Hello,

We run a chain of indoor model building sites, where visitors drive 1:14 machines in damp sand. We own the machines and repair them ourselves. We now need a small radio-controlled tracked dumper, the kind with an open driver's seat behind a tipping bed. The bed must be worked by real oil hydraulics, because our guides explain hydraulics on it. We would take 300 a year.

It should carry 0.5 kg of sand at 0.07 m/s or faster, turn on the spot and climb our 15 degree ramps loaded. The bed must tip 55 degrees within 5 seconds, stay at any height when the lever is let go, and also work on ground that slopes 10 degrees.

Our timber bridges limit the empty machine to 1.3 kg. It has to fit a storage box of 260 x 120 x 130 mm inside. Staff pick machines up with one hand, sand included, so allow for a 20 N lift.

A visitor's turn is ten minutes on one battery. Our chargers take two-cell lithium packs with a three-pin XH balance plug, and our handsets send six channels at 2.4 GHz. If the signal is lost, everything must stop.

Tracks, drive motors and batteries must be exchangeable on our own benches with hand tools and no soldering.

We can pay 1,500 euros apiece. We know that you are a small model-engineering shop with two people on assembly, and the budget covers one moulding tool, no more.

Kind regards

---

## What the sand and the ramps ask for

At the limits the loaded machine weighs 1.8 kg, or 17.7 N.

- **Ramp:** 17.7 x sin 15° plus 15% rolling drag is 7.1 N, so 3.6 N a track.
- **Turn on the spot:** with 100 mm of track on the ground, 73 mm between track centres and a friction of 0.7, each track needs 0.7 x 17.7 x 100 / (4 x 73) = 4.2 N; with 1.3 N of rolling drag that is 5.5 N. This case sizes the drive.
- **Bed:** 0.5 kg of sand, at an assumed 1.5 kg a litre, fills a third of a litre. A bed of 132 x 89 x 28 mm inside holds that level. Its load lies 50 mm from the hinge; with the bed's own weight the lift needs about 0.4 N m, most of it at the start.

## Layout choices

| Question | Chosen | Alternative | Why it loses |
|---|---|---|---|
| Track motors | Across the hull, staggered 20 mm, each with a 1:1 gear pair | End to end, in line with the sprockets | Two 25 mm motors need 50 mm between the hull plates even with the sprockets on their own shafts, and their gearboxes would then take the track's pull |
| Bed cylinder | Lying low, foot close to the hinge, 22 mm stroke | Upright under the same lug | Its stroke is about 60 mm. With 30 mm of dead length it is 90 mm closed; 22 mm is free |
| Oil supply | Gear pump, tank and valve | Screw-driven master cylinder | 50 mm³ of lost oil costs 1 mm of stroke, 2.5° of tip, until someone bleeds it |
| Bed material | Milled aluminium, about 200 g | Steel of equal size | 580 g, which takes the machine past its 1.3 kg |
| Track | Moulded rubber with aramid cord | Metal links | About 50 links a side make 30,000 a year, too many for two assemblers to pin |

The track gets the one moulding tool. The resin and nylon trim is printed.

## Drives that fit a 43 mm hull

Each sprocket has eight teeth at 6 mm pitch, so its pitch radius is 7.6 mm and the turn asks 5.5 x 7.6 = 42 N mm. A 12 mm geared motor, 210:1, gives 100 N mm at 100 rpm, and 48 mm a turn makes 0.08 m/s. The ground slips before the motor stalls.

The 3 mm stainless shaft runs in two flanged bearings, 5.5 mm between centres, with the sprocket 8 mm outside the outer one. The spring's 25 N plus 6 N of ground pull put 31 x 13.5 / 5.5 = 76 N on that bearing, which should stand about 110 N. The housing is screwed on from inside, so no head stands in the track's way.

The idler slides 3.5 mm against its spring. Pushed back, it lets the track come off sideways; a stop screw keeps the fork in meanwhile.

## Lifting, holding and lowering the bed

The cylinder's lever about the hinge stays between 21 and 24 mm over the 55° of tip, so the need is 400 / 21 = 19 N. An 8 mm bore at 1 MPa gives 50 N, less about 7 N for the seals. The relief ball opens there.

It must be double-acting. Fully tipped and empty, the bed presses on the rod with only about 1 N, less than the seals' drag.

The pump moves 36 mm³ a turn and needs 36 x 1 / 2π = 5.7 N mm at 1 MPa. The same size of brushed motor as in the tracks, geared 30:1, drives it. One motor face for three drives keeps the price and the spares shelf small. A rotary valve, turned by a servo, shuts both cylinder lines at its centre; a reversing pump without it would let the bed sink through the gears' gaps.

## A gate that shuts by weight

The gate hangs from pivots behind its own weight and has no latch. In steel, 65 g on a lever of just over 7 mm shuts it with about 4.6 N mm; a level load of sand pushes with an estimated 3.2 to 4.3. In aluminium it would have 1.6 and leak.

## Pieces and how they are made

At 300 a year, parts come from bar, plate and sheet.

| Pieces | Material | Process | What it asks of the shape |
|---|---|---|---|
| Bed, deck, bulkhead, hull blocks, manifold, tank | Aluminium 6061-T6 | Milled | Rounded pocket corners |
| Axle housings | Aluminium 6061-T6 | Turned | Bearing bore straight through |
| Belly plate, hull cover | Aluminium 5052-H32 | Laser | Flat |
| Hull sides, track frames, treads, step | Steel DC01 | Laser, bent where needed | Bend radii, one thickness each |
| Gate | Free-cutting steel | Milled | Weight |
| Rollers, idlers, sprockets | Free-cutting steel | Turned, milled | Bores from the ends |
| Cylinder, valve rotor, fittings | Brass C360 | Turned | Lead-ins for seals |
| Drive and pump shafts, piston rod, hinge and rod pins | Stainless 303 | Turned, ground | Seats for bearings and clips |
| Pump gears | Steel C45 | Hobbed, hardened, ground | Plain discs, 2 mm wide |
| Rails, two long levers | Stainless 304 | Bent rod | 2.5 mm, bonded sockets |
| Hood, seat, console, mirror | Resin | Printed | Walls of hood and console 1.5 mm |
| Lamp housing, battery holder | PA12 | Printed | Open pockets, so that the powder comes out |
| Tracks | Natural rubber, aramid | Compression moulded | Collapsing core for the guide lugs |

Bought: motors, servo, bearings, seals, springs' wire, receiver, pump controller, 350 mAh pack, switch and screws.

## Being picked up by the rail

The grab rail is the natural handle. 20 N in the middle of its 99.6 mm span gives at most 20 x 99.6 / 4 = 498 N mm, or 325 MPa in 2.5 mm rod, so it is hard-drawn wire, which yields above 600 MPa. The rail stands behind the bed, 84 mm from the middle of the sand, so a loaded machine hangs with its gate end down.

## Leads and hoses

The track motors' leads run under the deck and rise through one lined slot to plugs on the control board. Lamp and motor plugs differ in size, so they can't be swapped. The two 3 mm oil hoses join the cylinder within 21 mm of its foot, where its 55° swing moves them by 19 mm at most; a copper pipe brings the rod-side port back there.

## Assembly and bench work

Belly plate and cross members come first, then the hull sides with their drives, the power unit, the track frames, the finished deck and the bed. The cylinder's foot shaft goes in from the left and is screwed from the right. Tracks, battery and hood follow.

The hood lifts off magnets; a strap frees the pack. For a drive motor, the track and deck come off, two screws free its bracket and its lead unplugs.

## Check against the brief

| Target | Verdict |
|---|---|
| 300 a year, one moulding tool | One tool met: only the track has a mould. 300 a year not shown: the hours for two assemblers are to be worked out |
| 1,500 euros | Not costed: parts and labour are to be added up before we offer. Served by brushed motors of one size, laser-cut sheet and printed trim |
| Box 260 x 120 x 130 | Met without the toy driver: 229 x 104 x 115 mm |
| 1.3 kg empty | Met by estimate, 1.0 to 1.1 kg; to be weighed |
| 0.5 kg of sand | Room not shown: 0.33 litre level is just enough at an assumed 1.5 kg a litre. Your damp sand is to be weighed; if it is lighter, the bed's sides must rise. The gate's margin on level ground is thin, 4.6 against up to 4.3 N mm; to be tested |
| 0.07 m/s | Met: 0.08 at rated torque |
| Turning, 15° ramp | Drive met: 42 of 100 N mm. Missed for the sand when the gate points downhill: its closing lever shrinks from 7 to under 2 mm and it opens |
| Tip 55° in 5 s | Angle met, 55°. 22.2 mm at 6 mm/s is 3.7 s; pump leakage to be tested |
| Stays at any height | To be tested for creep |
| Works on a 10° slope | Missed with the gate downhill: sand runs out before the bed tips. Otherwise to be tested; estimated to stand on 20° with the load stuck |
| Oil hydraulics | Met |
| 20 N lift, one hand, with sand | Rail's strength met; bonded sockets to be tested. Missed for the sand: the machine hangs gate down and spills unless a second hand levels it |
| Ten minutes | Missed at the 2.5 A ceiling: 8.4 min, so it needs a larger pack. At 14 W the 2.6 Wh last 11 min |
| Charger, handset | Balance plug and six channels met; pairing to be tested |
| Stop on lost signal | To be tested with the controller's software |
| Bench repairs | Tracks and battery met by layout. Drive motors only if the spares come with their leads soldered on, so we must supply them that way; times to be tested |

Weak spots still open, to be mended before release:

- A stone that drives the idler to its stop loads the outer shaft bearing with (50 + 6) x 13.5 / 5.5 = 137 N, above its rating. It needs a larger bearing in a wider housing.
- Bearing shields are the only seals against sand in the running gear. Shafts and idlers need rubber-sealed bearings, the rollers wipers; their wear is then to be tested.
- Rollers, idlers and sprockets are only blackened, and rust in damp sand. They need stainless steel or nickel plating.

## Sand that spills, oil that can't escape

The model that follows has none of these changes yet. The latch, the valves, the handle, the pack and the weak spots above hold up its release.

- The gate opens on a ramp whenever it points downhill. Until it has a latch that holds it shut until the bed starts to tip, loaded machines must climb gate first and come down seat first.
- The cylinder lines have no relief valve of their own. 20 N on the headboard of a barely raised bed makes 20 x 122 / 21 / 50 = 2.3 MPa, so nobody may push the bed down. Each line needs a relief valve to the tank, set above the pump's 1 MPa, and a check valve that lets oil back in when the other line relieves; their leakage counts in the creep test.
- The one-hand lift needs a handle that reaches over the bed to the loaded machine's centre of mass, folds out of the bed's way for tipping and still fits the storage box. Its place has to be worked out.
- Ten minutes at the 2.5 A ceiling take 2.5 x 10 / 60 = 0.42 Ah, so even a worn pack must hold more than that, in a larger holder; its room under the hood is to be checked.

design.py (build123d, millimetres) builds the pieces and their assembly, and ends with product, the parts list, where each made piece names the folder of its shop programs. Its other words: bodies: what moves as one, the first standing still; joins: how the copies of a body hold; joints: a tree, each at 0 in the pose drawn; stops: copies that meet at the end of a range; loops: pins that close a linkage; couples: gears, screws, belts and cables; springs: their two ends; cables: drawn only; order: each copy with the way it comes from, and how far; show: about six seconds of the product at work; carries: the load of its use; yearly: how many are made in a year; spec: the ratings, loads, sizes and flows of such a product; drives: what moves each axis; tools: tool points with their payload. Part 1 of 4:

FILE: design.py
"""Radio-controlled hydraulic tracked dumper, 1/14. x runs from the gate to the seat; the driver's left is -y.

Plates and blocks of the body keep the vehicle's datum: on the floor, under the middle road roller.
Round pieces lie along their own z and are revolved from a half section, listed as (radius, z).
"""
from functools import cache
from math import atan2, cos, degrees, dist, hypot, pi, radians, sin, sqrt, tan

from build123d import *


X, Y, Z = Vector(1, 0, 0), Vector(0, 1, 0), Vector(0, 0, 1)
SIDES = (-1, 1)  # left, right
CUT, KEEP = Mode.SUBTRACT, Mode.INTERSECT

# Screws: ISO metric pitches, tap drills, close clearance holes and ISO 7046 heads
PITCH = {1.6: 0.35, 2: 0.4, 3: 0.5, 4: 0.7}
CORE = {1.6: 1.25, 2: 1.6, 3: 2.5, 4: 3.3}
CLEAR = {1.6: 1.8, 2: 2.2}
HEAD = {1.6: 3.0, 2: 3.8}
COVERED = {1.6: (1.8, 3.6), 2: (2.4, 4.4)}  # ISO 15065 hole and countersink, which take the head's rim too, where a piece lies on the head
HEAD_ROOM = 0.5  # left free before the other heads, which are drawn without their rims
NUT_FLATS, NUT_H = 3.2, 1.3  # ISO 4032 M1.6
SNUG, PILOT = 1.65, 1.3  # bushes on M1.6 screws; ST1.7 screws in plastics
DRILL_POINT, RELIEF = 118, 1.1  # and the groove in which a turned thread runs out
PRESS, BEARING_PRESS, SLIP = 0.02, 0.01, 0.05  # seats of dowels and bearings are under size, running and glued seats over
LEAD_IN = 0.3  # at the mouths of bearing and seal seats

# Hull
HULL_IN, HULL_T = 21.5, 1.5
HULL_OUT = HULL_IN + HULL_T
HULL_Z, HULL_TOP = 16.5, 42.5
NOSE = [(-90.5, 28.5), (-82.5, 18.5), (-72, 18.5), (-68, HULL_Z)]
TAIL = [(83, HULL_Z), (104, 30)]
NOSE_SCREWS = [(-86.5, 34.5), (-86, 27)]
TAIL_SCREWS = [(92, 25.5), (100, 31)]
BELLY_T, BELLY_END = 1.5, 81
BELLY_TOP = HULL_Z + BELLY_T
BELLY_DRAIN = ((-36, -30), (-15, 15))  # lets spilt sand out
BELLY_NOTCH = 6  # clears the head of the lower housing screw
HITCH_Z, HITCH_W, HITCH_BORE, HITCH_DEPTH = 27, 7, 4.4, 4
CROSS_X, CROSS_W, CROSS_T = 22, 12, 4
CROSS_POST, CROSS_FOOT, CROSS_RELIEF = 3.5, 2.5, 3.2
CROSS_HULL_SCREW = (24, 26)  # x, z
CROSS_FRAME_SCREW = (19, 32.8)  # x, y
CROSS_BELLY_Y = 15

# Tracks and running gear
TRACK_Y, TRACK_W = 36.5, 20
BAND, BAR_H, TRACK_PITCH = 2, 2, 6
BAR_ROOT, BAR_TIP, BAR_SLANT, BAR_GAP = 3.5, 2.4, 2, 1.6
GUIDE_IN, GUIDE_OUT, GUIDE_H = 2.25, 4.25, 1.9
WINDOW_L, WINDOW_W = 3, 2.5
CORD_D, CORD_W = 0.2, 2  # aramid cord, wound in the middle of the band on each side of the windows
CORDS = [Pos(0, s * (WINDOW_W + CORD_W) / 2, 0) for s in SIDES]
BOWS = (35, 130, 75, 28)  # radii at which the stiff band stands between its wheels
ROLLER_R, ROLLER_W = 6.5, 12.8
ROLLER_Z = BAR_H + BAND + ROLLER_R
ROLLER_X = (-50, -28.5, 0, 28.5, 50)
CARRIER = (2, 28.5)
FRAME_W, FRAME_T, FRAME_R = 15.5, 1.2, 1
FRAME_IN = FRAME_W - 2 * FRAME_T
FRAME_X, FRAME_WEB_END, FRAME_Z, FRAME_TOP = -53.5, 22, 8.6, 20
FRAME_BEND_Z = FRAME_TOP - FRAME_R - FRAME_T
FRAME_WALL = [(FRAME_X, FRAME_BEND_Z), (FRAME_X, FRAME_Z, 1.5), (53.5, FRAME_Z, 1), (55.5, 12, 3), (55.5, FRAME_TOP, 1),
              (43, FRAME_TOP, 1), (39.5, 24.5, 1), (27, 24.5, 1), (23.5, FRAME_TOP, 1), (23.5, FRAME_BEND_Z)]
BRACKET_FOOT, BRACKET_EYE, BRACKET_LEG, BRACKET_SCREW_Y = 10.5, 2.4, 2, 2.4
BRACKET_WINDOW_Z = 25.5
IDLER, IDLER_R, IDLER_W, IDLER_TRAVEL = (-65, 23.3), 7.6, 4.1, 3.5
IDLER_SPOKES, IDLER_SLOT_R, IDLER_SLOT_W, IDLER_SLOT_ARC = 4, 5.3, 2, 50
MF63, F683 = (3, 6, 2.5, 7.2, 0.6), (3, 7, 3, 8.1, 0.8)  # flanged ball bearings: bore, outside, width, flange and its width
IDLER_SHIM = (3, 4, 0.3)  # bore, outside, thickness: it stops the inboard inner ring as the axle's shoulder stops the outboard one
FORK_H, FORK_GAP, FORK_W, FORK_HEAD, FORK_L, SHANK_W, FORK_NOSE = 6.4, 6, 8.5, 10.3, 23.3, 4, 3
BOX_X, BOX_W, BOX_TOP, BOX_END = (-46.5, -26.5), 11, 27.7, 1
SLOT_W, SLOT_TOP, SPRING_POCKET, ROD_GUIDE = SHANK_W + 0.1, IDLER[1] + FORK_H / 2 + SLIP, 5, 2.1
BOX_SCREWS = [(-43, 3.9), (-31, -3.9)]
STOP_X, STOP_SLOT_W, STOP_SLOT_DEPTH, IDLER_RUN_OUT = -45.5, 1.9, 1.5, 1.5  # a screw in a slot keeps the fork in when the track is off
# 7.2 N/mm. In reverse the idler bears 1.8 times the pull: 19 N on the taut band holds 10 N, more than the ground gives, and at the rated 13 N it yields 0.7
TRACK_SPRING = dict(wire=0.8, outer=4.8, active_coils=9, free_length=17.7, fitted_length=BOX_X[1] - BOX_END - IDLER[0] - FORK_L)
SPROCKET, SPROCKET_TEETH, SPROCKET_TIP, SPROCKET_T = (61.7, 24.5), 8, 9, 2
SPROCKET_R = SPROCKET_TEETH * TRACK_PITCH / (2 * pi) - BAND / 2
SPROCKET_SCREW_Z = -4

# Track drives
SHAFT_D, SHAFT_FLAT, SHAFT_L, COLLAR_D = 3, 1, 25.8, 4
SPUR_M, SPUR_TEETH, SPUR_FACE, SPUR_L, SPUR_SCREW_Z = 0.5, 20, (4, 6.5), 6.5, 2
BACKLASH = 0.05
MOTOR_OFFSET = SPUR_M * SPUR_TEETH
MOTOR_Y, MOTOR_HOLES, MOTOR_PILOT, MOTOR_L = 11, 9, 4, 24  # N20 face: two M1.6 holes 9 apart
MOUNT_T, MOUNT_SCREWS = 2, [(-2.8, 9.5), (2.8, 9.5)]
GEAR_Y = MOTOR_Y + MOUNT_T + 0.5  # the teeth run next to the motor's bearing, and the hubs point outward
HOUSING_L, HOUSING_D, HOUSING_FLANGE, HOUSING_PCD, HOUSING_ANGLE = 8.5, 9, 2.5, 13, 115

# Bed
BED_X, BED_HALF, BED_Z, BED_TOP = (-112.5, 20), 48.5, HULL_TOP, 77
SIDE_T, SIDE_Z, POST_X = 4, 47.7, -103
BED_IN = BED_HALF - SIDE_T
FLOOR_TOP, FLOOR_T, SILL_Z, SILL_Y, SILL_BEVEL = 48.7, 2, 44.7, 43, 2.7
PANEL_Z, PANEL_DEPTH, PANEL_BEVEL = (56.7, 72.2), 2.6, 30
HEADBOARD_T, HEADBOARD_TOP, HEADBOARD_SKIN = 6, 105, 2
HEADBOARD_SCREWS = [(s * (BED_HALF - SIDE_T / 2), z) for s in SIDES for z in (52, 74.6)] + [(y, 45.5) for y in (-15, 0, 15)]
POST_SCREW = (-107.7, BED_HALF - SIDE_T / 2)
FLOOR_HOLES, FLOOR_HOLE_DEPTH = ((-3.3, 1), (0, 1.6), (3.3, 1)), 1  # (y from the hinge lug, diameter) of its screw and pins; the lug is one with the floor
HINGE, HINGE_R, HINGE_D, TIP_ANGLE = (-96, 40.5), 3.2, 3, 55
RUNNER_Y = (18, HULL_IN - 0.2)
GATE_PIVOT, EAR_R, EAR_T, EAR_BORE = (-106.5, 83), 3.3, 1.5, 3
GATE_T, GATE_Z, GATE_PANEL_Z, GATE_PANEL_DEPTH, HANGER_T = 4, 47.5, (56.2, 72.2), 2, 1.5
GATE_HALF = BED_IN - 0.2 - HANGER_T
GATE_TAB = (7, 4, 1)  # root, tip, height
GATE_SCREWS = [(BED_X[0] - GATE_T / 2, z) for z in (51.7, 74.4)]

# Lift cylinder
FOOT, FOOT_D, TANG_R, TANG_W = (-78.5, 24), 5, 4, 5
SPACER_D, SPACER_WALL, SPACER_HALF, FOOT_SLOT = 6, 0.45, HULL_IN - 0.1, 1
ROD_PIN, ROD_PIN_D, LUG_R, LUG_Y = (-29, HINGE[1]), 3, 3, (2.9, 5)
BORE, ROD_D, BARREL_D, HEAD_D, PISTON_AT, PISTON_L = 8, 4, 11, 12, 8.6, 4.1
CYLINDER_L = dist(FOOT, ROD_PIN)
CYLINDER_ANGLE = degrees(atan2(ROD_PIN[1] - FOOT[1], ROD_PIN[0] - FOOT[0]))
LIFT_ARM = ROD_PIN[0] - HINGE[0]
GATE_LEAVES = 20  # the tip at which the gate's own weight takes it off its seat
GATE_STROKE, STROKE = (dist(FOOT, (HINGE[0] + LIFT_ARM * cos(radians(tip)), HINGE[1] + LIFT_ARM * sin(radians(tip)))) - CYLINDER_L for tip in (GATE_LEAVES, TIP_ANGLE))
GLAND_AT = round(PISTON_AT + PISTON_L + STROKE + 0.05, 1)
GLAND_D, GLAND_IN, GLAND_THREAD, SEAL_SLOPE = 9, 9, (10, 0.5), 20
BARREL_L = GLAND_AT + GLAND_IN
EYE_AT, ROD_STUD = 45.9, 4.1
PORTS, OIL_WAY = (6.5, GLAND_AT + 1.1), 1.3  # the rod port lies in the gland's wider seat, where the piston's seal never touches it
PIPE_D, PIPE_WALL, PIPE_BEND, PIPE_X, PIPE_SEAT, HEAD_SEAT = 2, 0.35, 3, 9, 2, 1.1
BLOCK_HALF, BLOCK_Z, BLOCK_WAY = 3, (16.5, 23), 1.5  # a saddle on the barrel takes the pipe's end and the pull of the hose
PIPE_WAY = [(HEAD_D / 2 - HEAD_SEAT, 0, PORTS[1]), (PIPE_X, 0, PORTS[1]), (PIPE_X, 0, BLOCK_Z[1] - PIPE_SEAT)]
STUB_AT, STUB_COLLAR = [(0, BARREL_D / 2, PORTS[0]), (PIPE_X, BLOCK_HALF, BLOCK_Z[0] + 2)], 0.8
HOSE_D, BARB_L, FERRULE_D, FERRULE_BORE = 3, 4.2, 4.2, 3.3  # hose 3 x 1.5 swells to 3.5 on the barb; the ferrule slides over it and squeezes its wall by a seventh
NIPPLE_STUD, NIPPLE_HEAD = 5, (0.6, 2.6)

# Power unit
MANIFOLD_X, MANIFOLD_T, MANIFOLD_HALF, MANIFOLD_TOP = -7, 16, 21, 42
PUMP_Y, PUMP_M, PUMP_TEETH, PUMP_FACE, PUMP_PLAY = -12, 0.4, 18, 2, 0.03  # 36 mm3 a turn; the gears are ground to suit their chamber
PUMP_FIT = 0.02  # of the pump shaft in its bearing and in its gear; it keeps the teeth off the chamber's wall
VALVE_Y, VALVE_Z, VALVE_D, VALVE_FLATS, VALVE_THROW = 12, 29.5, 7, 4, 45  # open, the ports have 1 mm clear; shut, the lands lap them by 1.3
PUMP_Z = [VALVE_Z + s * PUMP_M * PUMP_TEETH / 2 for s in (1, -1)]  # driven, idle
PUMP_PORT, GALLERY_D, FEED_D, PRESSURE_AT, RETURN_AT = 4.2, 1.6, 1.9, 9, 3.6
SUCTION_D, LIP_SEAL, VALVE_DEPTH, VALVE_LEAD_IN = 2.5, (7, 2), 12, (0.4, 30)
PLUG_D, PLUG_L, PLUG_DEPTH, WASHER_D, WASHER_T, WASHER_SEAT = 3, 3, 3.8, 5, 0.5, 0.3
DRAIN_D, SEAL_DRAIN = 1.3, (PUMP_Y - 2.1, PUMP_Z[0] - 1.8)
WORK_PORTS = [VALVE_Z + 6.5, VALVE_Z - 6.5]  # raise, lower
RELIEF_Y, RELIEF_SEAT_Z, RELIEF_SEAT_D, RELIEF_BALL, RELIEF_SCREW_L = -0.5, 31.5, 1.5, 3, 4
RELIEF_BALL_Z = RELIEF_SEAT_Z + sqrt(RELIEF_BALL**2 - RELIEF_SEAT_D**2) / 2
RELIEF_SPRING = dict(wire=0.3, outer=2.8, active_coils=6, free_length=6.5, fitted_length=4.2)  # opens at 1 MPa
COVER_T, COVER_SCREWS = 2, [(PUMP_Y + a * 5.5, VALVE_Z + b * 4.8) for a in SIDES for b in SIDES]
TANK_L, TANK_Y, TANK_WALL, TANK_ROOF = 16, (-MANIFOLD_HALF, 4), 1.5, 2.2
GASKET_T, GASKET_SEATED = 0.5, 0.4
TANK_MOUTH, FILLER_X, FILLER_DEPTH, FILLER_SEAT, FILLER_VENT = 4.5, -10, 5.5, 4.6, 1
VENT_MOUTH_D, VENT_MOUTH_Z = 0.8, 1.1
TANK_BOSS = 2.3
TANK_SCREWS = [(y, z) for y in (TANK_Y[0] + TANK_BOSS, TANK_Y[1] - TANK_BOSS) for z in (BELLY_TOP + TANK_BOSS, MANIFOLD_TOP - TANK_BOSS)]
FILLER = (MANIFOLD_X - GASKET_SEATED + FILLER_X, sum(TANK_Y) / 2)
MANIFOLD_FEET = [(MANIFOLD_X + x, y) for x, y in ((9.5, -18), (12.5, 3), (4, 18.3))]
CRADLE_L, CRADLE_Y, CRADLE_Z, CRADLE_BORE = 11.5, (PUMP_Y - 5, MANIFOLD_HALF), (BELLY_TOP + 1, 40.5), 5.4  # the mount of pump motor and servo, dowelled to the manifold
CRADLE_SCREWS, CRADLE_DOWELS, DOWEL_D, DOWEL_L = [(PUMP_Y, 22.3), (18.8, 22.3)], [(-7, 21.5), (8, 21.5)], 2.5, 6
MANIFOLD_END = MANIFOLD_X + MANIFOLD_T
COUPLING_D, COUPLING_Z, COUPLING_SLOT = 5, (MANIFOLD_T + 0.2, 21.5), 4.2
ROTOR_AT, ROTOR_L, ROTOR_SEAL, ROTOR_SCREW_Z, SPLINE_D, SPLINE_DEPTH = 5.5, 20.8, 12.4, 19, 3.9, 3.4
SERVO_L, SERVO_W, SERVO_H, SERVO_TAB = 20, 8.6, 17, (4, 5)  # 20 x 8.6 sub-micro servo
SERVO_X, SERVO_Y = MANIFOLD_END + CRADLE_L - SERVO_TAB[0], VALVE_Y - 5
SERVO_HOLES = [SERVO_Y - 12, SERVO_Y + 12]
LID_T, LID_NOTCH, LID_SCREWS = 1.5, 13, [(MANIFOLD_END + CRADLE_L / 2, y) for y in (-6, 19)]  # keeps sand off the motors and gears
ESC_AT, ESC_SIZE = (34.5, 7), (20, 10, 4)
GROOVE_W, GROOVE_DEPTH = 1.3, 0.8  # for O-rings of 1 mm cord

# Deck and bulkhead
DECK_X, DECK_HALF, DECK_Z, DECK_TOP, DECK_EDGE = (32.5, 112.5), 47.3, 40, 45, 0.5
DECK_BOW, DECK_CORNER = 110, 22
SKIRT_T, SKIRT_Z = 3.5, 30
SKIRT_ARCH = [(69, DECK_Z), (78.5, 37.3), (85.5, SKIRT_Z)]
DECK_LUG, DECK_LUG_Y, DECK_LUG_Z, DECK_SIDE_SCREW = (33, 39), 17.3, 26, (36, 28.5)  # a driver passes under the track's top run
DECK_TAIL_SCREWS = [(102, s * 18.7) for s in SIDES]
DECK_BOLTS = [(64.6, s * y) for s in SIDES for y in (33.5, 41)]
CABLE_SLOT, LAMP_WAY, BUSH_D, DECK_POCKET = ((91.8, 101), 16.4), (36, 13.5), 3, 3
BULKHEAD_X, BULKHEAD_TOP, BULKHEAD_SKIN, BULKHEAD_RIM = (27.5, DECK_X[0]), 100.5, 2.5, 2
PANEL_X = BULKHEAD_X[0] + BULKHEAD_SKIN
BULKHEAD_SCREWS = [(y, 42.5) for y in (-7, 0, 7)]
TREAD_T, TREAD_R, ETCH, TREAD_PITCH, DIAMOND = 0.8, 0.8, 0.3, 2.3, (2.0, 0.7)
TREAD_L, TREAD_IN, TREAD_DROP, TREAD_PAD = 29, 22.2, 5.3, 3.2
TREAD_X = DECK_X[0] + 0.3 + TREAD_L / 2
TREAD_W = DECK_HALF + TREAD_T - TREAD_IN
TREAD_HOLES = [(s * 12.3, y) for s in SIDES for y in (2.3, 20.8)]
STEP_X, STEP_L, STEP_HALF, STEP_H, STEP_DROP, POST_FLAT_H = 51.6, 20.4, 22, 10, 9.8, 2.5
STEP_HOLES = [(a * 7.8, b * 18) for a in SIDES for b in SIDES]

# Rails, controls and trim
GRAB_D, GRAB_Y, GRAB_BEND, SOCKET_Z, SOCKET_Y = 2.5, 49.8, 3, (92, 98), 52
GRAB_LEG = [(PANEL_X, 93.5), (PANEL_X, 100.3), (37.5, 108.5)]
GRAB_WAY = [(x, -GRAB_Y, z) for x, z in GRAB_LEG] + [(x, GRAB_Y, z) for x, z in GRAB_LEG[::-1]]
HOOP_D, HOOP_Y, HOOP_BEND, HOOP_FEET = 2.5, 41.3, 5, (68.8, 93.5)
HOOP_WAY = [(HOOP_FEET[0], 0, 41.5), (HOOP_FEET[0], 0, 48), (64.3, 0, 82.5), (HOOP_FEET[1], 0, 87), (HOOP_FEET[1], 0, 41.5)]
LEVER_D, LEVER_Y, LEVER_BEND = 2.5, 6.2, 2.5
LEVER_WAY = [(31, 0, 57.3), (47.5, 0, 57.3), (52.7, 0, 83), (50.8, 0, 98)]
GRIP_L, GRIP_DEPTH = 14.5, 10
CONSOLE_X, CONSOLE_HALF, CONSOLE_STEP_Y, CONSOLE_Z, CONSOLE_WALL = 41, 22, -7, (70, 81, 90), 1.5
CONSOLE_SCREWS = [(s * 19.7, z) for s in SIDES for z in (47.5, 65.5)] + [(19.2, 82), (-4.7, 82)]
LAMP_INLET = (33, 77.6)
STICK_D, STICK_SOCKET, STICK_DEPTH = 1.6, 3.4, 5
STICKS = [((CONSOLE_X + 1.3, 14.2, 77.5), Z, 7), ((35, CONSOLE_HALF + 1.3, 50.8), Vector(-0.2, 0, 1).normalized(), 1),
          ((35.5, -41.5, 84.7), Z, 8.2)]  # tipping, throttle and brake lever: foot, way, socket below the foot
PEDAL_PEG, PEDAL_Y, PEG_D, PEG_DEPTH = (38.5, 51.5), (26.5, 31.5), 3, 5
LEVER_BOX_SCREWS = [(-43.5, 65), (-27.5, 65)]
MIRROR_SCREW, MIRROR_Z, MIRROR_SIZE, SPARE_HOLE = (44.5, 94.4), 91.2, (9, 16.5), 2.5
CLIP_SCREW, CLIP_EYE = (35.3, 96), (34.7, 31.3)
LAMP_Y, LAMP_PIVOT_Z, LAMP_Z, LAMP_SIZE = 32.5, 105, 111, (7, 10.4, 8.4)
LAMP_LUG, LAMP_BRACKET_T, LAMP_BRACKET_W, LENS = 4.6, 0.8, 4.4, (8.6, 6.6, 1)
HOOD_X, HOOD_HALF, HOOD_LEAN, HOOD_BOW, HOOD_WALL = (62.3, 108), 31.5, 2.5, 90, 1.5
HOOD_CROWN, HOOD_CROWN_R, HOOD_CORNERS, HOOD_EDGE = (100, 78), 200, (8, 11), 4
VENT_FRAME = [(70.8, 46), (94.6, 46), (94.6, 66, 3), (84, 66, 30), (70.8, 62.3, 4)]
VENT_WINDOWS = [[(72, 47.2, 0.8), (93.3, 47.2, 0.8), (93.3, 55.9, 0.8), (83, 56.2, 25), (72, 52.2, 0.8)],
                [(72.3, 53.4, 0.6), (82.8, 57.3, 25), (93.3, 57, 0.8), (93.3, 64.7, 2.2), (84, 64.7, 28), (72.3, 61, 3)]]
VENT_PITCH, VENT_D = 1.65, 1
VENT_ROWS = [(48.3, 73.1, 12), (49.9, 73, 12), (51.5, 73.9, 12), (53.1, 77.2, 10), (54.7, 81.4, 7),
             (55.6, 74, 1), (57.2, 73.4, 4), (58.7, 74.2, 12), (60.3, 75, 11), (61.9, 77.5, 9), (63.5, 81.6, 7)]  # z, first x, holes
EYE, EYE_T, EYE_W, EYE_BORE = (100, 20, 79), 1.5, 4, 1.7
SEAT_Z, SEAT_HALF, SEAT_SCREWS = 75.5, 17, [(72, 0), (86, 0)]
SEAT_TOP, SEAT_DISH = 80.8, 0.7
SEAM_AT, SEAM_W, SEAM_DEPTH = 2, 0.5, 0.4  # between the seat's shell and its cushion
MAGNET_AT, MAGNET_D, MAGNET_H, MAGNET_SINK, MAGNET_MOUTH = (85, 27.2), 4, 1.5, 0.5, 4.6

# Electrics
BATTERY_X, BATTERY_Y, BATTERY_SIZE, HOLDER_WALL, HOLDER_RIM = 72.7, -2, (12, 42, 22), 1.5, 54
HOLDER_BACK = BATTERY_X + BATTERY_SIZE[0] / 2 + 0.2 + 2.2
HOLDER_END = BATTERY_Y + BATTERY_SIZE[1] / 2 + 0.2 + HOLDER_WALL
HOLDER_EARS = [(BATTERY_X, BATTERY_Y + s * (HOLDER_END - BATTERY_Y + 2.2)) for s in SIDES]
BATTERY_TOP, STRAP_W, STRAP_T = DECK_TOP + HOLDER_WALL + BATTERY_SIZE[2], 10, 0.6
BALANCE_Y, BALANCE_SIZE = -17, (9.8, 7.5, 4.1)
RECEIVER_SIZE, RECEIVER_Z = (13, 5.5, 20), 58
BOARD_AT, BOARD_SIZE = (HOLDER_BACK + 3.5, -1, 59), (44, 25, 1.2)
BOARD_HOLE_D, BOARD_HOLES = 2, [(s * 18.8, -9.3) for s in SIDES]
SOCKETS = {"battery": ("XH", 2, -16.5, 8.4), "switch": ("XH", 2, -6.5, 8.4), "pump": ("XH", 3, 6, 8.4), "receiver": ("PH", 3, 16.6, 8.8),
           "right motor": ("PH", 2, -12, -9), "servo": ("PH", 3, -3.5, -9), "lamp": ("ZH", 2, 5, -9), "left motor": ("PH", 2, 12.2, -9)}  # lamp and motors cannot be plugged for each other
PLUGS = {"XH": (2.5, 4.9, 5.75, 9), "PH": (2, 3.9, 4.5, 8), "ZH": (1.5, 3, 3.5, 5.6)}  # JST: pitch, end allowance, depth, mated height
SWITCH_AT, SWITCH_BODY, SWITCH_EAR, SWITCH_KNOB, SWITCH_THROW = (92.3, 26.3, 59), (6.6, 12.7, 6.4), 9.5, 2.6, 2.2  # under the hood, beside the board
SWITCH_LUG_L, SWITCH_LUG_PITCH = 4, 4.7
HOLDER_SCREWS = [*HOLDER_EARS, (SWITCH_AT[0], SWITCH_AT[1] - 3)]


def grooved(r, z):
    """The corners of an O-ring groove that starts at z in a diameter of radius r."""
    return [(r, z), (r - GROOVE_DEPTH + 0.02, z), (r - GROOVE_DEPTH + 0.02, z + GROOVE_W), (r, z + GROOVE_W)]


def doubled(half):
    """A section that is the same on both sides of z = 0."""
    return [(r, -z) for r, z in half[::-1]] + half


def barb(z):
    """The corners of a hose barb that stands on a collar at z."""
    return [(1, z), (1, z + 2.2), (1.15, z + 2.2), (1.15, z + 2.5), (1, z + BARB_L - 0.3), (0.88, z + BARB_L)]


# Half sections of the turned pieces, from the lower end outward and up
ROLLER = doubled([(3, 4.5), (ROLLER_R, 4.5), (ROLLER_R, ROLLER_W / 2 - 0.3), (ROLLER_R - 0.3, ROLLER_W / 2)])
ROLLER_DISH, ROLLER_BORE = (10.4, 0.5), 3
ROLLER_AXLE = doubled([(1.47, FRAME_IN / 2 - 0.2), (1.27, FRAME_IN / 2)])
IDLER_WHEEL = doubled([(IDLER_R, IDLER_W / 2 - 0.3), (IDLER_R - 0.3, IDLER_W / 2)])
IDLER_SHOULDER = IDLER_W / 2 + MF63[4]
IDLER_AXLE = [(1.3, -FORK_GAP / 2), (1.5, 0.2 - FORK_GAP / 2), (1.5, IDLER_SHOULDER), (1.9, IDLER_SHOULDER), (1.9, FORK_GAP / 2)]
TENSION_ROD = [(0.75, -3), (1, -2.75), (1, 19.8), (0.8, 20)]
SPROCKET_BLANK = [(2.1, -6.5), (2.1, -6), (4, -6), (4, -2), (6, -2), (6, -1), (SPROCKET_TIP, -1), (SPROCKET_TIP, 1), (6, 1), (6, 1.7), (5.7, 2)]
SHAFT_COLLAR = (SPUR_L, HULL_IN - GEAR_Y)
DRIVE_SHAFT = [(1.2, 0), (SHAFT_D / 2, 0.3), (SHAFT_D / 2, SHAFT_COLLAR[0]), *[(COLLAR_D / 2, z) for z in SHAFT_COLLAR], (SHAFT_D / 2, SHAFT_COLLAR[1]), (SHAFT_D / 2, SHAFT_L - 0.3), (1.2, SHAFT_L)]
SPUR_BLANK = [(3.45, 0), (3.75, 0.3), (3.75, SPUR_FACE[0]), *[(SPUR_M * (SPUR_TEETH + 2) / 2, z) for z in SPUR_FACE]]
AXLE_HOUSING = [(HOUSING_D / 2 - 0.22, F683[4]), (HOUSING_D / 2 - 0.02, F683[4] + 0.2), (HOUSING_D / 2 - 0.02, HULL_T), (8, HULL_T), (8, HULL_T + HOUSING_FLANGE), (HOUSING_D / 2, HULL_T + HOUSING_FLANGE), (HOUSING_D / 2, HOUSING_L - F683[4] - 0.2), (HOUSING_D / 2 - 0.2, HOUSING_L - F683[4])]
PUMP_BLANK = [(PUMP_M * (PUMP_TEETH + 2) / 2, 0), (PUMP_M * (PUMP_TEETH + 2) / 2, PUMP_FACE - PUMP_PLAY)]
PUMP_SHAFT = [(1.2, 0.1), (SHAFT_D / 2, 0.4), (SHAFT_D / 2, COUPLING_Z[0]), *[(COUPLING_D / 2, z) for z in COUPLING_Z]]
ROTOR_R = VALVE_D / 2 - 0.005  # ground close: the shut valve holds the bed
VALVE_ROTOR = [(ROTOR_R - 0.3, ROTOR_AT), (ROTOR_R, ROTOR_AT + 0.3), *grooved(ROTOR_R, ROTOR_SEAL),
               (ROTOR_R, MANIFOLD_T - 1), (3.2, MANIFOLD_T - 1), (3.2, MANIFOLD_T + 0.2), (4.5, MANIFOLD_T + 0.2), (4.5, ROTOR_L - 0.3), (4.2, ROTOR_L)]
BARREL = [(TANG_R, -TANG_R), (TANG_R, 4.8), (BARREL_D / 2, 4.8), (BARREL_D / 2, GLAND_AT - 2), (HEAD_D / 2, GLAND_AT - 1.5), (HEAD_D / 2, BARREL_L - 0.3), (HEAD_D / 2 - 0.3, BARREL_L)]
BARREL_BORES = [(GLAND_THREAD[0], 3.2), (GLAND_THREAD[0] - GLAND_THREAD[1], 4), (GLAND_D, GLAND_IN - 0.8), (BORE, BARREL_L - 8.4), (BORE - 0.2, BARREL_L - 7.9), (4, BARREL_L - 5.7)]  # diameter, depth
BARREL_CONES = [(BARREL_L - depth, d, (mouth - d) / 2) for (mouth, depth), (d, _) in zip(BARREL_BORES[1:3], BARREL_BORES[2:4])]  # z, diameter and width of the seals' lead-ins
PISTON_SEAL = (PISTON_L - GROOVE_W) / 2
PISTON = [(3.68, 0), (3.98, 0.3), *grooved(3.98, PISTON_SEAL), (3.98, PISTON_L - 0.3), (3.68, PISTON_L)]
ROD_L = EYE_AT - PISTON_AT - PISTON_L
PISTON_ROD = doubled([(ROD_D / 2 - 0.02, ROD_L / 2 - 0.3), (ROD_D / 2 - 0.22, ROD_L / 2), (1.15, ROD_L / 2), (1.15, ROD_L / 2 + RELIEF), (1.5, ROD_L / 2 + RELIEF), (1.5, ROD_L / 2 + ROD_STUD - 0.3), (1.2, ROD_L / 2 + ROD_STUD)])
GLAND_SEALS, GLAND_R, GLAND_THREAD_Z = (2.3, 5.2), GLAND_D / 2 - 0.02, (5.9, GLAND_IN - RELIEF)  # seals: outside, inside
GLAND = [(3.25, 0), (3.25, 1.7), (GLAND_R - 0.2, 1.7), (GLAND_R, 1.9), *grooved(GLAND_R, GLAND_SEALS[0]), (GLAND_R, GLAND_THREAD_Z[0]), (4.65, GLAND_THREAD_Z[0]),
         (GLAND_THREAD[0] / 2, GLAND_THREAD_Z[0] + 0.35), (GLAND_THREAD[0] / 2, GLAND_THREAD_Z[1]), (4.6, GLAND_THREAD_Z[1]), (4.6, GLAND_IN), (HEAD_D / 2, GLAND_IN), (HEAD_D / 2, GLAND_IN + 1.4)]
EYE_THREAD = [(3, ROD_STUD + 0.8), (CORE[3], CYLINDER_L - EYE_AT)]
ROD_EYE = [(2.45, 0), (2.75, 0.3), (2.75, 7.8), (1.8, 8.8)]
FOOT_SHAFT = [(FOOT_D / 2 - 0.32, -HULL_OUT), (FOOT_D / 2 - 0.02, 0.3 - HULL_OUT), (FOOT_D / 2 - 0.02, HULL_IN - 0.8), (FOOT_D / 2 - 0.82, HULL_IN)]
HINGE_GROOVE, ROD_PIN_GROOVE = HULL_OUT + 0.25, LUG_Y[1] + 0.15
HINGE_PIN, CLEVIS_PIN = (doubled([(1.48, z), (1.15, z), (1.15, z + 0.65), (1.48, z + 0.65), (1.48, z + 1.4), (1.18, z + 1.7)]) for z in (HINGE_GROOVE, ROD_PIN_GROOVE))  # DIN 6799 2.3
NIPPLE = [(1.2, -NIPPLE_STUD), (1.5, 0.3 - NIPPLE_STUD), (1.5, -RELIEF), (1.15, -RELIEF), (1.15, 0), (2.75, 0), (2.75, NIPPLE_HEAD[1]), *barb(NIPPLE_HEAD[1])]
PORT_STUB = [(PIPE_D / 2, -PIPE_SEAT), (PIPE_D / 2, 0), (FERRULE_D / 2, 0), (FERRULE_D / 2, STUB_COLLAR), *barb(STUB_COLLAR)]
FERRULE, FERRULE_LEAD_IN = [(FERRULE_D / 2, 0), (FERRULE_D / 2, BARB_L)], 0.2
FILLER_PLUG = [(1.55, -FILLER_DEPTH), (2, 0.45 - FILLER_DEPTH), (2, -GROOVE_W), (1.5, -GROOVE_W), (1.5, 0), (3.25, 0), (3.25, 2.2), (2.95, 2.5)]
GATE_BUSH_L = EAR_T + 0.5
GATE_BUSH = [(1.27, 0), (1.47, 0.2), (1.47, GATE_BUSH_L), (2.2, GATE_BUSH_L), (2.2, GATE_BUSH_L + 0.5)]
STEP_POST = [(0.75, -4), (1, -3.75), (1, -RELIEF), (0.72, -RELIEF), (0.72, 0), (2, 0), (2, STEP_H)]
HAND_LEVER = [(STICK_D / 2, 0), (STICK_D / 2, 5.5), (1, 9), (1.1, 9), (1.1, 12.7), (0.8, 13)]
LEVER_GRIP = [(1.9, 0), (2.1, 0.2), (2.1, 0.9), (1.75, 0.9), (1.75, GRIP_L - 1.2), (2.1, GRIP_L - 1.2), (2.1, GRIP_L - 0.4), (1.75, GRIP_L)]


# ---------------------------------------------------------------- features
def front(y=0):
    """The sketch plane (x, z) at y; it extrudes toward -y."""
    return Plane.XZ.offset(-y)


def polygon(points, plane=Plane.XY):
    """A sketch through (u, v) or (u, v, corner radius)."""
    with BuildSketch(plane) as sketch:
        with BuildLine():
            Polyline(*[p[:2] for p in points], close=True)
        make_face()
        for u, v, r in (p for p in points if len(p) == 3):
            fillet(sketch.vertices().sort_by_distance((u, v, 0))[0], r)
    return sketch.sketch


def oblong(us, vs, r, plane=Plane.XY):
    return polygon([(u, v, r) for u, v in ((us[0], vs[0]), (us[1], vs[0]), (us[1], vs[1]), (us[0], vs[1]))], plane)


def tangent(point, centre, r, side):
    """Where a line from the point touches the circle."""
    angle = atan2(point[1] - centre[1], point[0] - centre[0]) + side * atan2(sqrt(dist(point, centre) ** 2 - r * r), r)
    return centre[0] + r * cos(angle), centre[1] + r * sin(angle)


def eared(points, centre, r, plane=Plane.XY):
    """A sketch that runs anticlockwise through the points and closes round a circle."""
    with BuildSketch(plane) as sketch:
        with BuildLine():
            legs = Polyline(tangent(points[0], centre, r, -1), *points, tangent(points[-1], centre, r, 1))
            TangentArc(legs @ 1, legs @ 0, tangent=legs % 1)
        make_face()
    return sketch.sketch


def block(xs, ys, zs, mode=Mode.ADD):
    with Locations((sum(xs) / 2, sum(ys) / 2, sum(zs) / 2)):
        Box(*(abs(b - a) for a, b in (xs, ys, zs)), mode=mode)


def boss(at, way, d, length, mode=Mode.ADD):
    with Locations(Plane(at, z_dir=way)):
        Cylinder(d / 2, length, align=(Align.CENTER, Align.CENTER, Align.MIN), mode=mode)


def turn(section, plane=Plane.XY, mode=Mode.ADD):
    """Revolves a half section about the plane's normal."""
    points = [(0, section[0][1])] * bool(section[0][0]) + section + [(0, section[-1][1])] * bool(section[-1][0])
    revolve(polygon(points, Plane(plane.origin, plane.x_dir, -plane.y_dir)), Axis(plane.origin, plane.z_dir), mode=mode)


def bore(at, way, steps, point=False):
    """A stepped hole of (diameter, depth), flat or ending in the drill's point."""
    section = [p for (d, z), start in zip(steps, [0] + [z for _, z in steps]) for p in ((d / 2, start), (d / 2, z))]
    tip = [(0, steps[-1][1] + steps[-1][0] / 2 / tan(radians(DRILL_POINT / 2)))] * point
    turn(section + tip, Plane(at, z_dir=way), CUT)


def hole(at, way, d, depth, point=False):
    bore(at, way, [(d, depth)], point)


def lead_in(at, way, d, width=LEAD_IN, slope=45):
    """A cone at the mouth of a bore; slope is measured from the axis."""
    turn([(d / 2 + width, 0), (d / 2, width / tan(radians(slope)))], Plane(at, z_dir=way), CUT)


def tapped(at, way, size, grip, point=True):
    """A blind thread for a screw that enters by grip."""
    depth = round(grip + 1.5 * PITCH[size] + 0.05, 1)
    bore(at, way, [(size, depth), (CORE[size], round(depth + 1.5 * PITCH[size] + 0.1, 1))], point)


def countersink(size, covered=False):
    """The diameters of the hole and of its mouth."""
    return COVERED[size] if covered else (CLEAR[size], HEAD[size])


def sunk(at, way, size, depth, covered=False):
    d, mouth = countersink(size, covered)
    turn([(mouth / 2, 0), (d / 2, (mouth - d) / 2), (d / 2, depth)], Plane(at, z_dir=way), CUT)


def spanner_flats(across, zs):
    for s in SIDES:
        block((s * across / 2, s * across), (-across, across), zs, CUT)


def bent(way, d, radius, wall=0):
    with BuildPart() as rod:
        with BuildLine() as path:
            FilletPolyline(*way, radius=radius)
        with BuildSketch(Plane(way[0], z_dir=Vector(way[1]) - Vector(way[0]))):
            Circle(d / 2)
            if wall:
                Circle(d / 2 - wall, mode=CUT)
        sweep(path=path.wire())
    return rod.part


def sleeve(inside, outside, length, start=0):
    with BuildPart() as ring:
        boss((0, 0, start), Z, outside, length)
        hole((0, 0, start), Z, inside, length)
    return ring.part


def gear(module, teeth, z=0):
    """Involute teeth of 20 degrees, the first on +x."""
    pitch, base = module * teeth / 2, module * teeth / 2 * cos(radians(20))
    root, tip = pitch - 1.25 * module, pitch + module
    involute = lambda r: sqrt(max(r * r / base**2 - 1, 0)) - atan2(sqrt(max(r * r - base**2, 0)), base)
    half = lambda r: (pi * module / 2 - BACKLASH) / (2 * pitch) + involute(pitch) - involute(r)
    with BuildSketch(Plane.XY.offset(z)) as sketch:
        with BuildLine():
            for k in range(teeth):
                at = lambda r, side, k=k: (r * cos(2 * pi * k / teeth + side * half(r)), r * sin(2 * pi * k / teeth + side * half(r)))
                foot = lambda side, k=k: (root * cos(angle := 2 * pi * k / teeth + side * (half(base) + 0.2 * module / root)), root * sin(angle))
                for side in SIDES:
                    Line(foot(side), at(base, side))
                    ThreePointArc(at(base, side), at(pitch, side), at(tip, side))
                ThreePointArc(at(tip, -1), at(tip, 0), at(tip, 1))
                RadiusArc(foot(1), foot(-1, k + 1), -root)
        make_face()
    return sketch.sketch


def channel(width, t, r, height, plane):
    """The section of a sheet bent to a U: its back on v = 0, its legs up to height."""
    out, inner = width / 2, width / 2 - t
    return polygon([(-out, height), (-out, 0, r + t), (out, 0, r + t), (out, height), (inner, height), (inner, t, r), (-inner, t, r), (-inner, height)], plane)


# ---------------------------------------------------------------- hull
def motor_x(side):
    """The right motor lies before the sprocket axis and the left one behind it"""
    return SPROCKET[0] - side * MOTOR_OFFSET


HOUSING_SCREWS = [(SPROCKET[0] + s * HOUSING_PCD / 2 * cos(radians(HOUSING_ANGLE)), SPROCKET[1] + s * HOUSING_PCD / 2 * sin(radians(HOUSING_ANGLE))) for s in SIDES]
HULL_SCREWS = NOSE_SCREWS + TAIL_SCREWS


def hull_outline():
    points = [(NOSE[0][0], 35.5), *NOSE, *TAIL, (TAIL[1][0], DECK_Z), (DECK_X[0], DECK_Z), (DECK_X[0], HULL_TOP), (-91.5, HULL_TOP)]
    return eared(points, HINGE, HINGE_R, front(HULL_T / 2))


def hull_side(side):
    with BuildPart() as plate:
        extrude(hull_outline(), HULL_T, dir=-Y)
        face, inward = side * HULL_T / 2, -side * Y
        for x, z in [*HULL_SCREWS, DECK_SIDE_SCREW] + [FOOT] * (side > 0):
            sunk((x, face, z), inward, 2, HULL_T)
        for x, z in MOUNT_SCREWS:
            sunk((motor_x(side) + x, face, SPROCKET[1] + z), inward, 1.6, HULL_T)
        for x, z in HOUSING_SCREWS:  # driven from inside, for the track passes over the flange
            sunk((x, -face, z), -inward, 1.6, HULL_T)
        crosses = [(s * CROSS_HULL_SCREW[0], CROSS_HULL_SCREW[1]) for s in SIDES]
        for d, places in ((HINGE_D, [HINGE]), (HOUSING_D, [SPROCKET]), (FOOT_D, [FOOT] * (side < 0)), (1.6, crosses)):
            for x, z in places:
                hole((x, face, z), inward, d, HULL_T)
    return plate.part


def make_hull_side_left():
    return hull_side(-1)


def make_hull_side_right():
    return hull_side(1)


def make_nose_block():
    cove = TANG_R + 0.3  # clears the cylinder's foot
    (x0, _), _, knee, heel = NOSE
    with BuildPart() as nose:
        extrude(polygon([(x0, 38), *NOSE[:2], (*knee, 4.5), heel, (heel[0], BELLY_TOP), (knee[0], FOOT[1] - cove), (FOOT[0] - cove, FOOT[1] - cove, cove), (FOOT[0] - cove, 38)], front()), HULL_IN, both=True)
        for s in SIDES:
            for x, z in NOSE_SCREWS:
                tapped((x, s * HULL_IN, z), -s * Y, 2, 4.5)
    return nose.part


def make_tail_block():
    (x0, z0), (x1, z1) = TAIL
    with BuildPart() as tail:
        extrude(polygon([(BELLY_END, z0), *TAIL, (x1, DECK_Z), (x1 - 4, DECK_Z), (x1 - 4, 34.5, 4.5), (BELLY_END, 20.5)], front()), HULL_IN, both=True)
        floor = HITCH_Z - HITCH_W / 2  # the tow hitch
        root = x0 + (floor - z0) * (x1 - x0) / (z1 - z0)
        extrude(polygon([(root - 3, floor - 3 * (z1 - z0) / (x1 - x0)), (root, floor, 4.5), (x1, floor), (x1, z1 + 0.5), (root, floor + 4)], front()), HITCH_W / 2, both=True)
        extrude(oblong((-HITCH_BORE / 2, HITCH_BORE / 2), (HITCH_Z - HITCH_BORE / 2, HITCH_Z + HITCH_BORE / 2), 1.1, Plane.YZ.offset(x1)), HITCH_DEPTH, dir=-X, mode=CUT)  # round corners
        for s in SIDES:
            for x, z in TAIL_SCREWS:
                tapped((x, s * HULL_IN, z), -s * Y, 2, 4.5)
        for x, y in DECK_TAIL_SCREWS:
            tapped((x, y, DECK_Z), -Z, 2, 3)
    return tail.part


BELLY_SCREWS = [(a * CROSS_X, b * CROSS_BELLY_Y) for a in SIDES for b in SIDES]

def make_belly_plate():
    with BuildPart() as plate:
        block((NOSE[-1][0] + 0.2, BELLY_END - 0.2), (0.2 - HULL_IN, HULL_IN - 0.2), (0, BELLY_T))
        for x, y in BELLY_SCREWS:
            sunk((x, y, BELLY_T), -Z, 2, BELLY_T, covered=True)
        for x, y in MANIFOLD_FEET:
            sunk((x, y, 0), Z, 2, BELLY_T)
        extrude(oblong(*BELLY_DRAIN, 2), BELLY_T, dir=Z, mode=CUT)
        x, _ = HOUSING_SCREWS[0]
        for s in SIDES:
            extrude(oblong((x - BELLY_NOTCH / 2, x + BELLY_NOTCH / 2), (s * (HULL_IN - HEAD_ROOM), s * HULL_OUT), 0.5), BELLY_T, dir=Z, mode=CUT)
    return plate.part


def make_hull_cover():
    half = [(MANIFOLD_END + 0.1, HULL_IN - 0.2), (DECK_X[0] - 0.2, HULL_IN - 0.2), (DECK_X[0] - 0.2, LID_NOTCH), (BULKHEAD_X[0] - HEAD_ROOM, LID_NOTCH)]
    with BuildPart() as cover:
        extrude(polygon(half + [(x, -y) for x, y in half[::-1]]), LID_T, dir=Z)
        for x, y in LID_SCREWS:
            sunk((x, y, LID_T), -Z, 1.6, LID_T)
    return cover.part


def make_cross_member():
    wall, low, post, foot = TRACK_Y - FRAME_W / 2, HULL_Z - CROSS_T, HULL_OUT + CROSS_POST, FRAME_TOP + CROSS_FOOT
    toe = CROSS_FRAME_SCREW[1] + 2.4
    half = [(post, low), (wall, low + 2.5), (wall, FRAME_TOP, 1.6), (toe, FRAME_TOP), (toe, foot), (post, foot, 1.6), (post, 29), (post - 1, 30), (HULL_OUT, 30), (HULL_OUT, HULL_Z)]
    with BuildPart() as member:
        extrude(polygon(half + [(-y, *rest) for y, *rest in half[::-1]], Plane.YZ), CROSS_W / 2, both=True)
        for s in SIDES:
            hole((-CROSS_W / 2, s * (HULL_OUT - 1), HULL_Z + 1), X, CROSS_RELIEF, CROSS_W)  # corner relief
            block((FRAME_WEB_END - CROSS_X, CROSS_W / 2), (s * wall, s * toe), (FRAME_BEND_Z, foot + 2), CUT)
            hole((CROSS_HULL_SCREW[0] - CROSS_X, s * post, CROSS_HULL_SCREW[1]), -s * Y, CLEAR[1.6], CROSS_POST)
            hole((CROSS_FRAME_SCREW[0] - CROSS_X, s * CROSS_FRAME_SCREW[1], foot), -Z, 2, CROSS_FOOT)
            hole((0, s * CROSS_BELLY_Y, HULL_Z), -Z, 2, CROSS_T)
    return member.part


# ---------------------------------------------------------------- running gear
@cache
def track_arcs():
    """The band's inner face, anticlockwise, as arcs (x, z, radius, first normal, last normal); straights join them."""
    def bow(a, b, radius):
        ra, rb, d = radius - a[2], radius - b[2], dist(a[:2], b[:2])
        along = (ra * ra - rb * rb + d * d) / (2 * d)
        angle = atan2(b[1] - a[1], b[0] - a[0]) + atan2(sqrt(ra * ra - along * along), along)
        return a[0] + ra * cos(angle), a[1] + ra * sin(angle), radius

    def crest(wheel, radius, way):
        z = CARRIER[1] + ROLLER_R - radius
        return wheel[0] + way * sqrt((radius - wheel[2]) ** 2 - (wheel[1] - z) ** 2), z, radius

    def meet(a, b):
        small, large = sorted((a, b), key=lambda c: c[2])
        return (atan2(small[1] - large[1], small[0] - large[0]) + pi / 2) % (2 * pi) - pi / 2

    last, first, sprocket, idler = (ROLLER_X[-1], ROLLER_Z, ROLLER_R), (ROLLER_X[0], ROLLER_Z, ROLLER_R), (*SPROCKET, SPROCKET_R), (*IDLER, IDLER_R)
    circles = [last, bow(last, sprocket, BOWS[0]), sprocket, crest(sprocket, BOWS[1], -1), crest(idler, BOWS[2], 1), idler, bow(idler, first, BOWS[3]), first]
    normals = [-pi / 2, *(pi / 2 if k == 3 else meet(a, b) for k, (a, b) in enumerate(zip(circles, circles[1:]))), 3 * pi / 2]
    return [(*c, a, b) for c, a, b in zip(circles, normals, normals[1:])]


def on_arc(arc, normal, out=0):
    return arc[0] + (arc[2] + out) * cos(normal), arc[1] + (arc[2] + out) * sin(normal)


@cache
def track_runs():
    """Each arc with its length and that of the straight after it, in the middle of the band."""
    arcs = track_arcs()
    return [(a, (a[2] + BAND / 2) * (a[4] - a[3]), dist(on_arc(a, a[4]), on_arc(b, b[3]))) for a, b in zip(arcs, arcs[1:] + arcs[:1])]


TRACK_L = sum(curved + straight for _, curved, straight in track_runs())
TRACK_LINKS = round(TRACK_L / TRACK_PITCH)
SPROCKET_PHASE = degrees(sum(track_arcs()[2][3:]) / 2)  # a tooth stands in the middle of the wrap


def station(link, y, ahead=0):
    """A sketch plane on the band's inner face: u along the track, v outward."""
    runs = track_runs()
    s = (runs[0][1] + runs[1][1] + runs[2][1] / 2 + link * TRACK_L / TRACK_LINKS + ahead) % TRACK_L
    for arc, curved, straight in runs:
        if s <= curved + straight:
            break
        s -= curved + straight
    normal = arc[3] + min(s, curved) / (arc[2] + BAND / 2)
    (x, z), along = on_arc(arc, normal), Vector(-sin(normal), 0, cos(normal))
    return Plane(Vector(x, y, z) + along * max(s - curved, 0), along, Y)


def track_loop(out):
    arcs = track_arcs()
    with BuildSketch(front()) as sketch:
        with BuildLine():
            for a, b in zip(arcs, arcs[1:] + arcs[:1]):
                ThreePointArc(*(on_arc(a, n, out) for n in (a[3], (a[3] + a[4]) / 2, a[4])))
                if dist(on_arc(a, a[4]), on_arc(b, b[3])) > 0.01:
                    Line(on_arc(a, a[4], out), on_arc(b, b[3], out))
        make_face()
    return sketch.sketch


@cache
def make_track_cord():
    with BuildPart() as cord:
        extrude(track_loop((BAND + CORD_D) / 2), CORD_W / 2, both=True)
        extrude(track_loop((BAND - CORD_D) / 2), CORD_W / 2, both=True, mode=CUT)
    return cord.part


@cache
def track_body():
    """Rubber and cord together."""
    def tooth(plane, root, tip, v0, v1):
        return Wire.make_polygon([plane.from_local_coords(p) for p in ((-root / 2, v0), (root / 2, v0), (tip / 2, v1), (-tip / 2, v1))])

    links = range(TRACK_LINKS)
    ends = ((TRACK_W / 2, 0), (BAR_GAP, BAR_SLANT))
    bars = [Solid.make_loft([tooth(station(k + s / 4, s * y, ahead), BAR_ROOT + 0.3, BAR_TIP, BAND - 0.6, BAND + BAR_H) for y, ahead in ends], True) for k in links for s in SIDES]
    guides = [Solid.extrude(Face(tooth(station(k + 0.5, s * GUIDE_IN), 3.2, 1.2, 0.5, -GUIDE_H)), s * (GUIDE_OUT - GUIDE_IN) * Y) for k in links for s in SIDES]
    windows = [Solid.extrude(Face(tooth(station(k, -WINDOW_W / 2), WINDOW_L, WINDOW_L, -1, BAND + 1)), WINDOW_W * Y) for k in links]
    with BuildPart() as track:
        extrude(track_loop(BAND), TRACK_W / 2, both=True)
        extrude(track_loop(0), TRACK_W / 2, both=True, mode=CUT)
        add(windows, mode=CUT)
        add(bars + guides)
    return track.part


def make_track():
    body, cord = track_body(), make_track_cord()
    with BuildPart() as track:
        add(body)
        with Locations(*CORDS):
            add(cord, mode=CUT)
    return track.part


BRACKET_SCREWS = [(CARRIER[0], s * BRACKET_SCREW_Y) for s in SIDES]


def frame_screws(side):
    return [(s * CROSS_FRAME_SCREW[0], side * (CROSS_FRAME_SCREW[1] - TRACK_Y)) for s in SIDES]


def track_frame(side):
    with BuildPart() as frame:
        extrude(channel(FRAME_W, FRAME_T, FRAME_R, FRAME_TOP - FRAME_BEND_Z + 1, Plane((FRAME_X, 0, FRAME_TOP), Y, -X)), FRAME_WEB_END - FRAME_X, dir=X)
        for s in SIDES:
            extrude(polygon(FRAME_WALL, front(s * FRAME_IN / 2)), FRAME_T, dir=s * Y)
        for x in ROLLER_X:
            hole((x, -FRAME_W / 2, ROLLER_Z), Y, CLEAR[1.6], FRAME_W)
        for d, places in ((CLEAR[2], frame_screws(side)), (CLEAR[1.6], BRACKET_SCREWS + BOX_SCREWS), (1.6, [(STOP_X, 0)])):
            for x, y in places:
                hole((x, y, FRAME_TOP), -Z, d, FRAME_T)
    return frame.part


def make_track_frame_left():
    return track_frame(-1)


def make_track_frame_right():
    return track_frame(1)


def bracket_cheek(plane=Plane.XY):
    """An A, from the end of the bend to the carrier roller's axle; v is measured from the frame's top."""
    knee, foot, inner = FRAME_R + FRAME_T, BRACKET_FOOT / 2, BRACKET_FOOT / 2 - BRACKET_LEG
    top = BRACKET_WINDOW_Z - FRAME_TOP
    return eared([(-foot, knee), (-inner, knee), (-1.4, top), (1.4, top), (inner, knee), (foot, knee)], (0, CARRIER[1] - FRAME_TOP), BRACKET_EYE, plane)


def make_carrier_bracket():
    knee, inner = FRAME_R + FRAME_T, BRACKET_FOOT / 2 - BRACKET_LEG
    with BuildPart() as bracket:
        extrude(channel(FRAME_W, FRAME_T, FRAME_R, knee + 1, Plane.YZ), BRACKET_FOOT / 2, both=True)
        block((-BRACKET_FOOT, BRACKET_FOOT), (-FRAME_W, FRAME_W), (knee, knee + 1), CUT)
        for s in SIDES:
            block((-inner, inner), (s * (FRAME_W / 2 - knee), s * FRAME_W), (0, knee), CUT)
            extrude(bracket_cheek(front(s * FRAME_IN / 2)), FRAME_T, dir=s * Y)
            hole((0, s * BRACKET_SCREW_Y, 0), Z, CLEAR[1.6], FRAME_T)
        hole((0, -FRAME_W / 2, CARRIER[1] - FRAME_TOP), Y, CLEAR[1.6], FRAME_W)
    return bracket.part


def make_roller():
    with BuildPart() as roller:
        turn(ROLLER)
        for s in SIDES:
            bore((0, 0, s * ROLLER_W / 2), -s * Z, [ROLLER_DISH, (ROLLER_BORE, ROLLER_W / 2)])
    return roller.part


def make_roller_axle():
    with BuildPart() as axle:
        turn(ROLLER_AXLE)
        for s in SIDES:
            tapped((0, 0, s * FRAME_IN / 2), -s * Z, 1.6, 4 - FRAME_T)
    return axle.part


def make_idler():
    with BuildPart() as idler:
        turn(IDLER_WHEEL)
        hole((0, 0, IDLER_W / 2), -Z, MF63[1] - BEARING_PRESS, IDLER_W)
        for s in SIDES:
            lead_in((0, 0, s * IDLER_W / 2), -s * Z, MF63[1] - BEARING_PRESS)
        with BuildSketch():
            with BuildLine(mode=Mode.PRIVATE) as middle:
                CenterArc((0, 0), IDLER_SLOT_R, 180 / IDLER_SPOKES - IDLER_SLOT_ARC / 2, IDLER_SLOT_ARC)
            with PolarLocations(0, IDLER_SPOKES):
                SlotArc(middle.edge(), IDLER_SLOT_W)
        extrude(amount=IDLER_W, both=True, mode=CUT)
    return idler.part


def make_idler_axle():
    with BuildPart() as axle:
        turn(IDLER_AXLE)
        hole((0, 0, -FORK_GAP / 2), Z, SNUG, FORK_GAP)
    return axle.part


def make_idler_fork():
    half = [(FORK_HEAD, FORK_W / 2), (FORK_HEAD, SHANK_W / 2, 1.1), (FORK_L - 1.2, SHANK_W / 2), (FORK_L, SHANK_W / 2 - 0.7)]
    with BuildPart() as fork:
        extrude(polygon([(-FORK_H / 2, FORK_W / 2), *half, *[(x, -y, *r) for x, y, *r in half[::-1]], (-FORK_H / 2, -FORK_W / 2)]), FORK_H / 2, both=True)
        fillet(fork.edges().filter_by(Axis.Y).group_by(Axis.X)[0], FORK_NOSE)
        extrude(oblong((-FORK_H, IDLER_R + 0.6), (-FORK_GAP / 2, FORK_GAP / 2), 1.1), FORK_H, both=True, mode=CUT)
        hole((0, -FORK_W / 2, 0), Y, CLEAR[1.6], FORK_W)
        tapped((FORK_L, 0, 0), -X, 2, 3)
        with BuildSketch(Plane.XY.offset(-FORK_H / 2)):
            with Locations((STOP_X - IDLER[0] + (IDLER_RUN_OUT - IDLER_TRAVEL) / 2, 0)):
                SlotCenterToCenter(IDLER_TRAVEL + IDLER_RUN_OUT, STOP_SLOT_W)
        extrude(amount=STOP_SLOT_DEPTH, mode=CUT)
    return fork.part


def make_tension_box():
    slot, stop = SLOT_W / 2, IDLER[0] + FORK_L + IDLER_TRAVEL
    with BuildPart() as box:
        block(BOX_X, (-BOX_W / 2, BOX_W / 2), (FRAME_TOP, BOX_TOP))
        extrude(oblong((BOX_X[0] - 3, stop), (-slot, slot), 1, Plane.XY.offset(FRAME_TOP)), SLOT_TOP - FRAME_TOP, mode=CUT)
        length = BOX_X[1] - BOX_X[0]
        bore((BOX_X[0], 0, IDLER[1]), X, [(SPRING_POCKET, length - BOX_END), (ROD_GUIDE, length)])  # spring pocket
        for x, y in BOX_SCREWS:
            tapped((x, y, FRAME_TOP), Z, 1.6, 4 - FRAME_T)
    return box.part


def make_tension_rod():
    with BuildPart() as rod:
        turn(TENSION_ROD)
    return rod.part


def coil(spring):
    return sleeve(spring["outer"] - 2 * spring["wire"], spring["outer"], spring["fitted_length"])


def make_track_spring():
    return coil(TRACK_SPRING)


def make_sprocket():
    step, root = 2 * pi / SPROCKET_TEETH, SPROCKET_R - 0.05
    flank = [(root - 0.25, -1.3, 1.05), (8, -0.85), (SPROCKET_TIP - 0.05, -0.35), (SPROCKET_TIP - 0.05, 0.35), (8, 0.85), (root - 0.25, 1.3, 1.05), (root * cos(step / 2), root * sin(step / 2))]
    points = [(u * cos(k * step) - v * sin(k * step), u * sin(k * step) + v * cos(k * step), *r) for k in range(SPROCKET_TEETH) for u, v, *r in flank]
    with BuildPart() as sprocket:
        turn([(min(r, 6), z) for r, z in SPROCKET_BLANK if abs(z) > SPROCKET_T / 2])
        extrude(polygon(points), SPROCKET_T / 2, both=True)
        hole((0, 0, SPROCKET_BLANK[0][1]), Z, SHAFT_D, 10)
        hole((0, 0, SPROCKET_SCREW_Z), X, 2, 5)
    return sprocket.part


# ---------------------------------------------------------------- track drives
SHAFT_FLATS = [(0, SPUR_L - 0.5), (17, 22)]  # gear, sprocket


def make_drive_shaft():
    with BuildPart() as shaft:
        turn(DRIVE_SHAFT)
        for zs in SHAFT_FLATS:
            block((SHAFT_FLAT, SHAFT_D), (-SHAFT_D, SHAFT_D), zs, CUT)
    return shaft.part
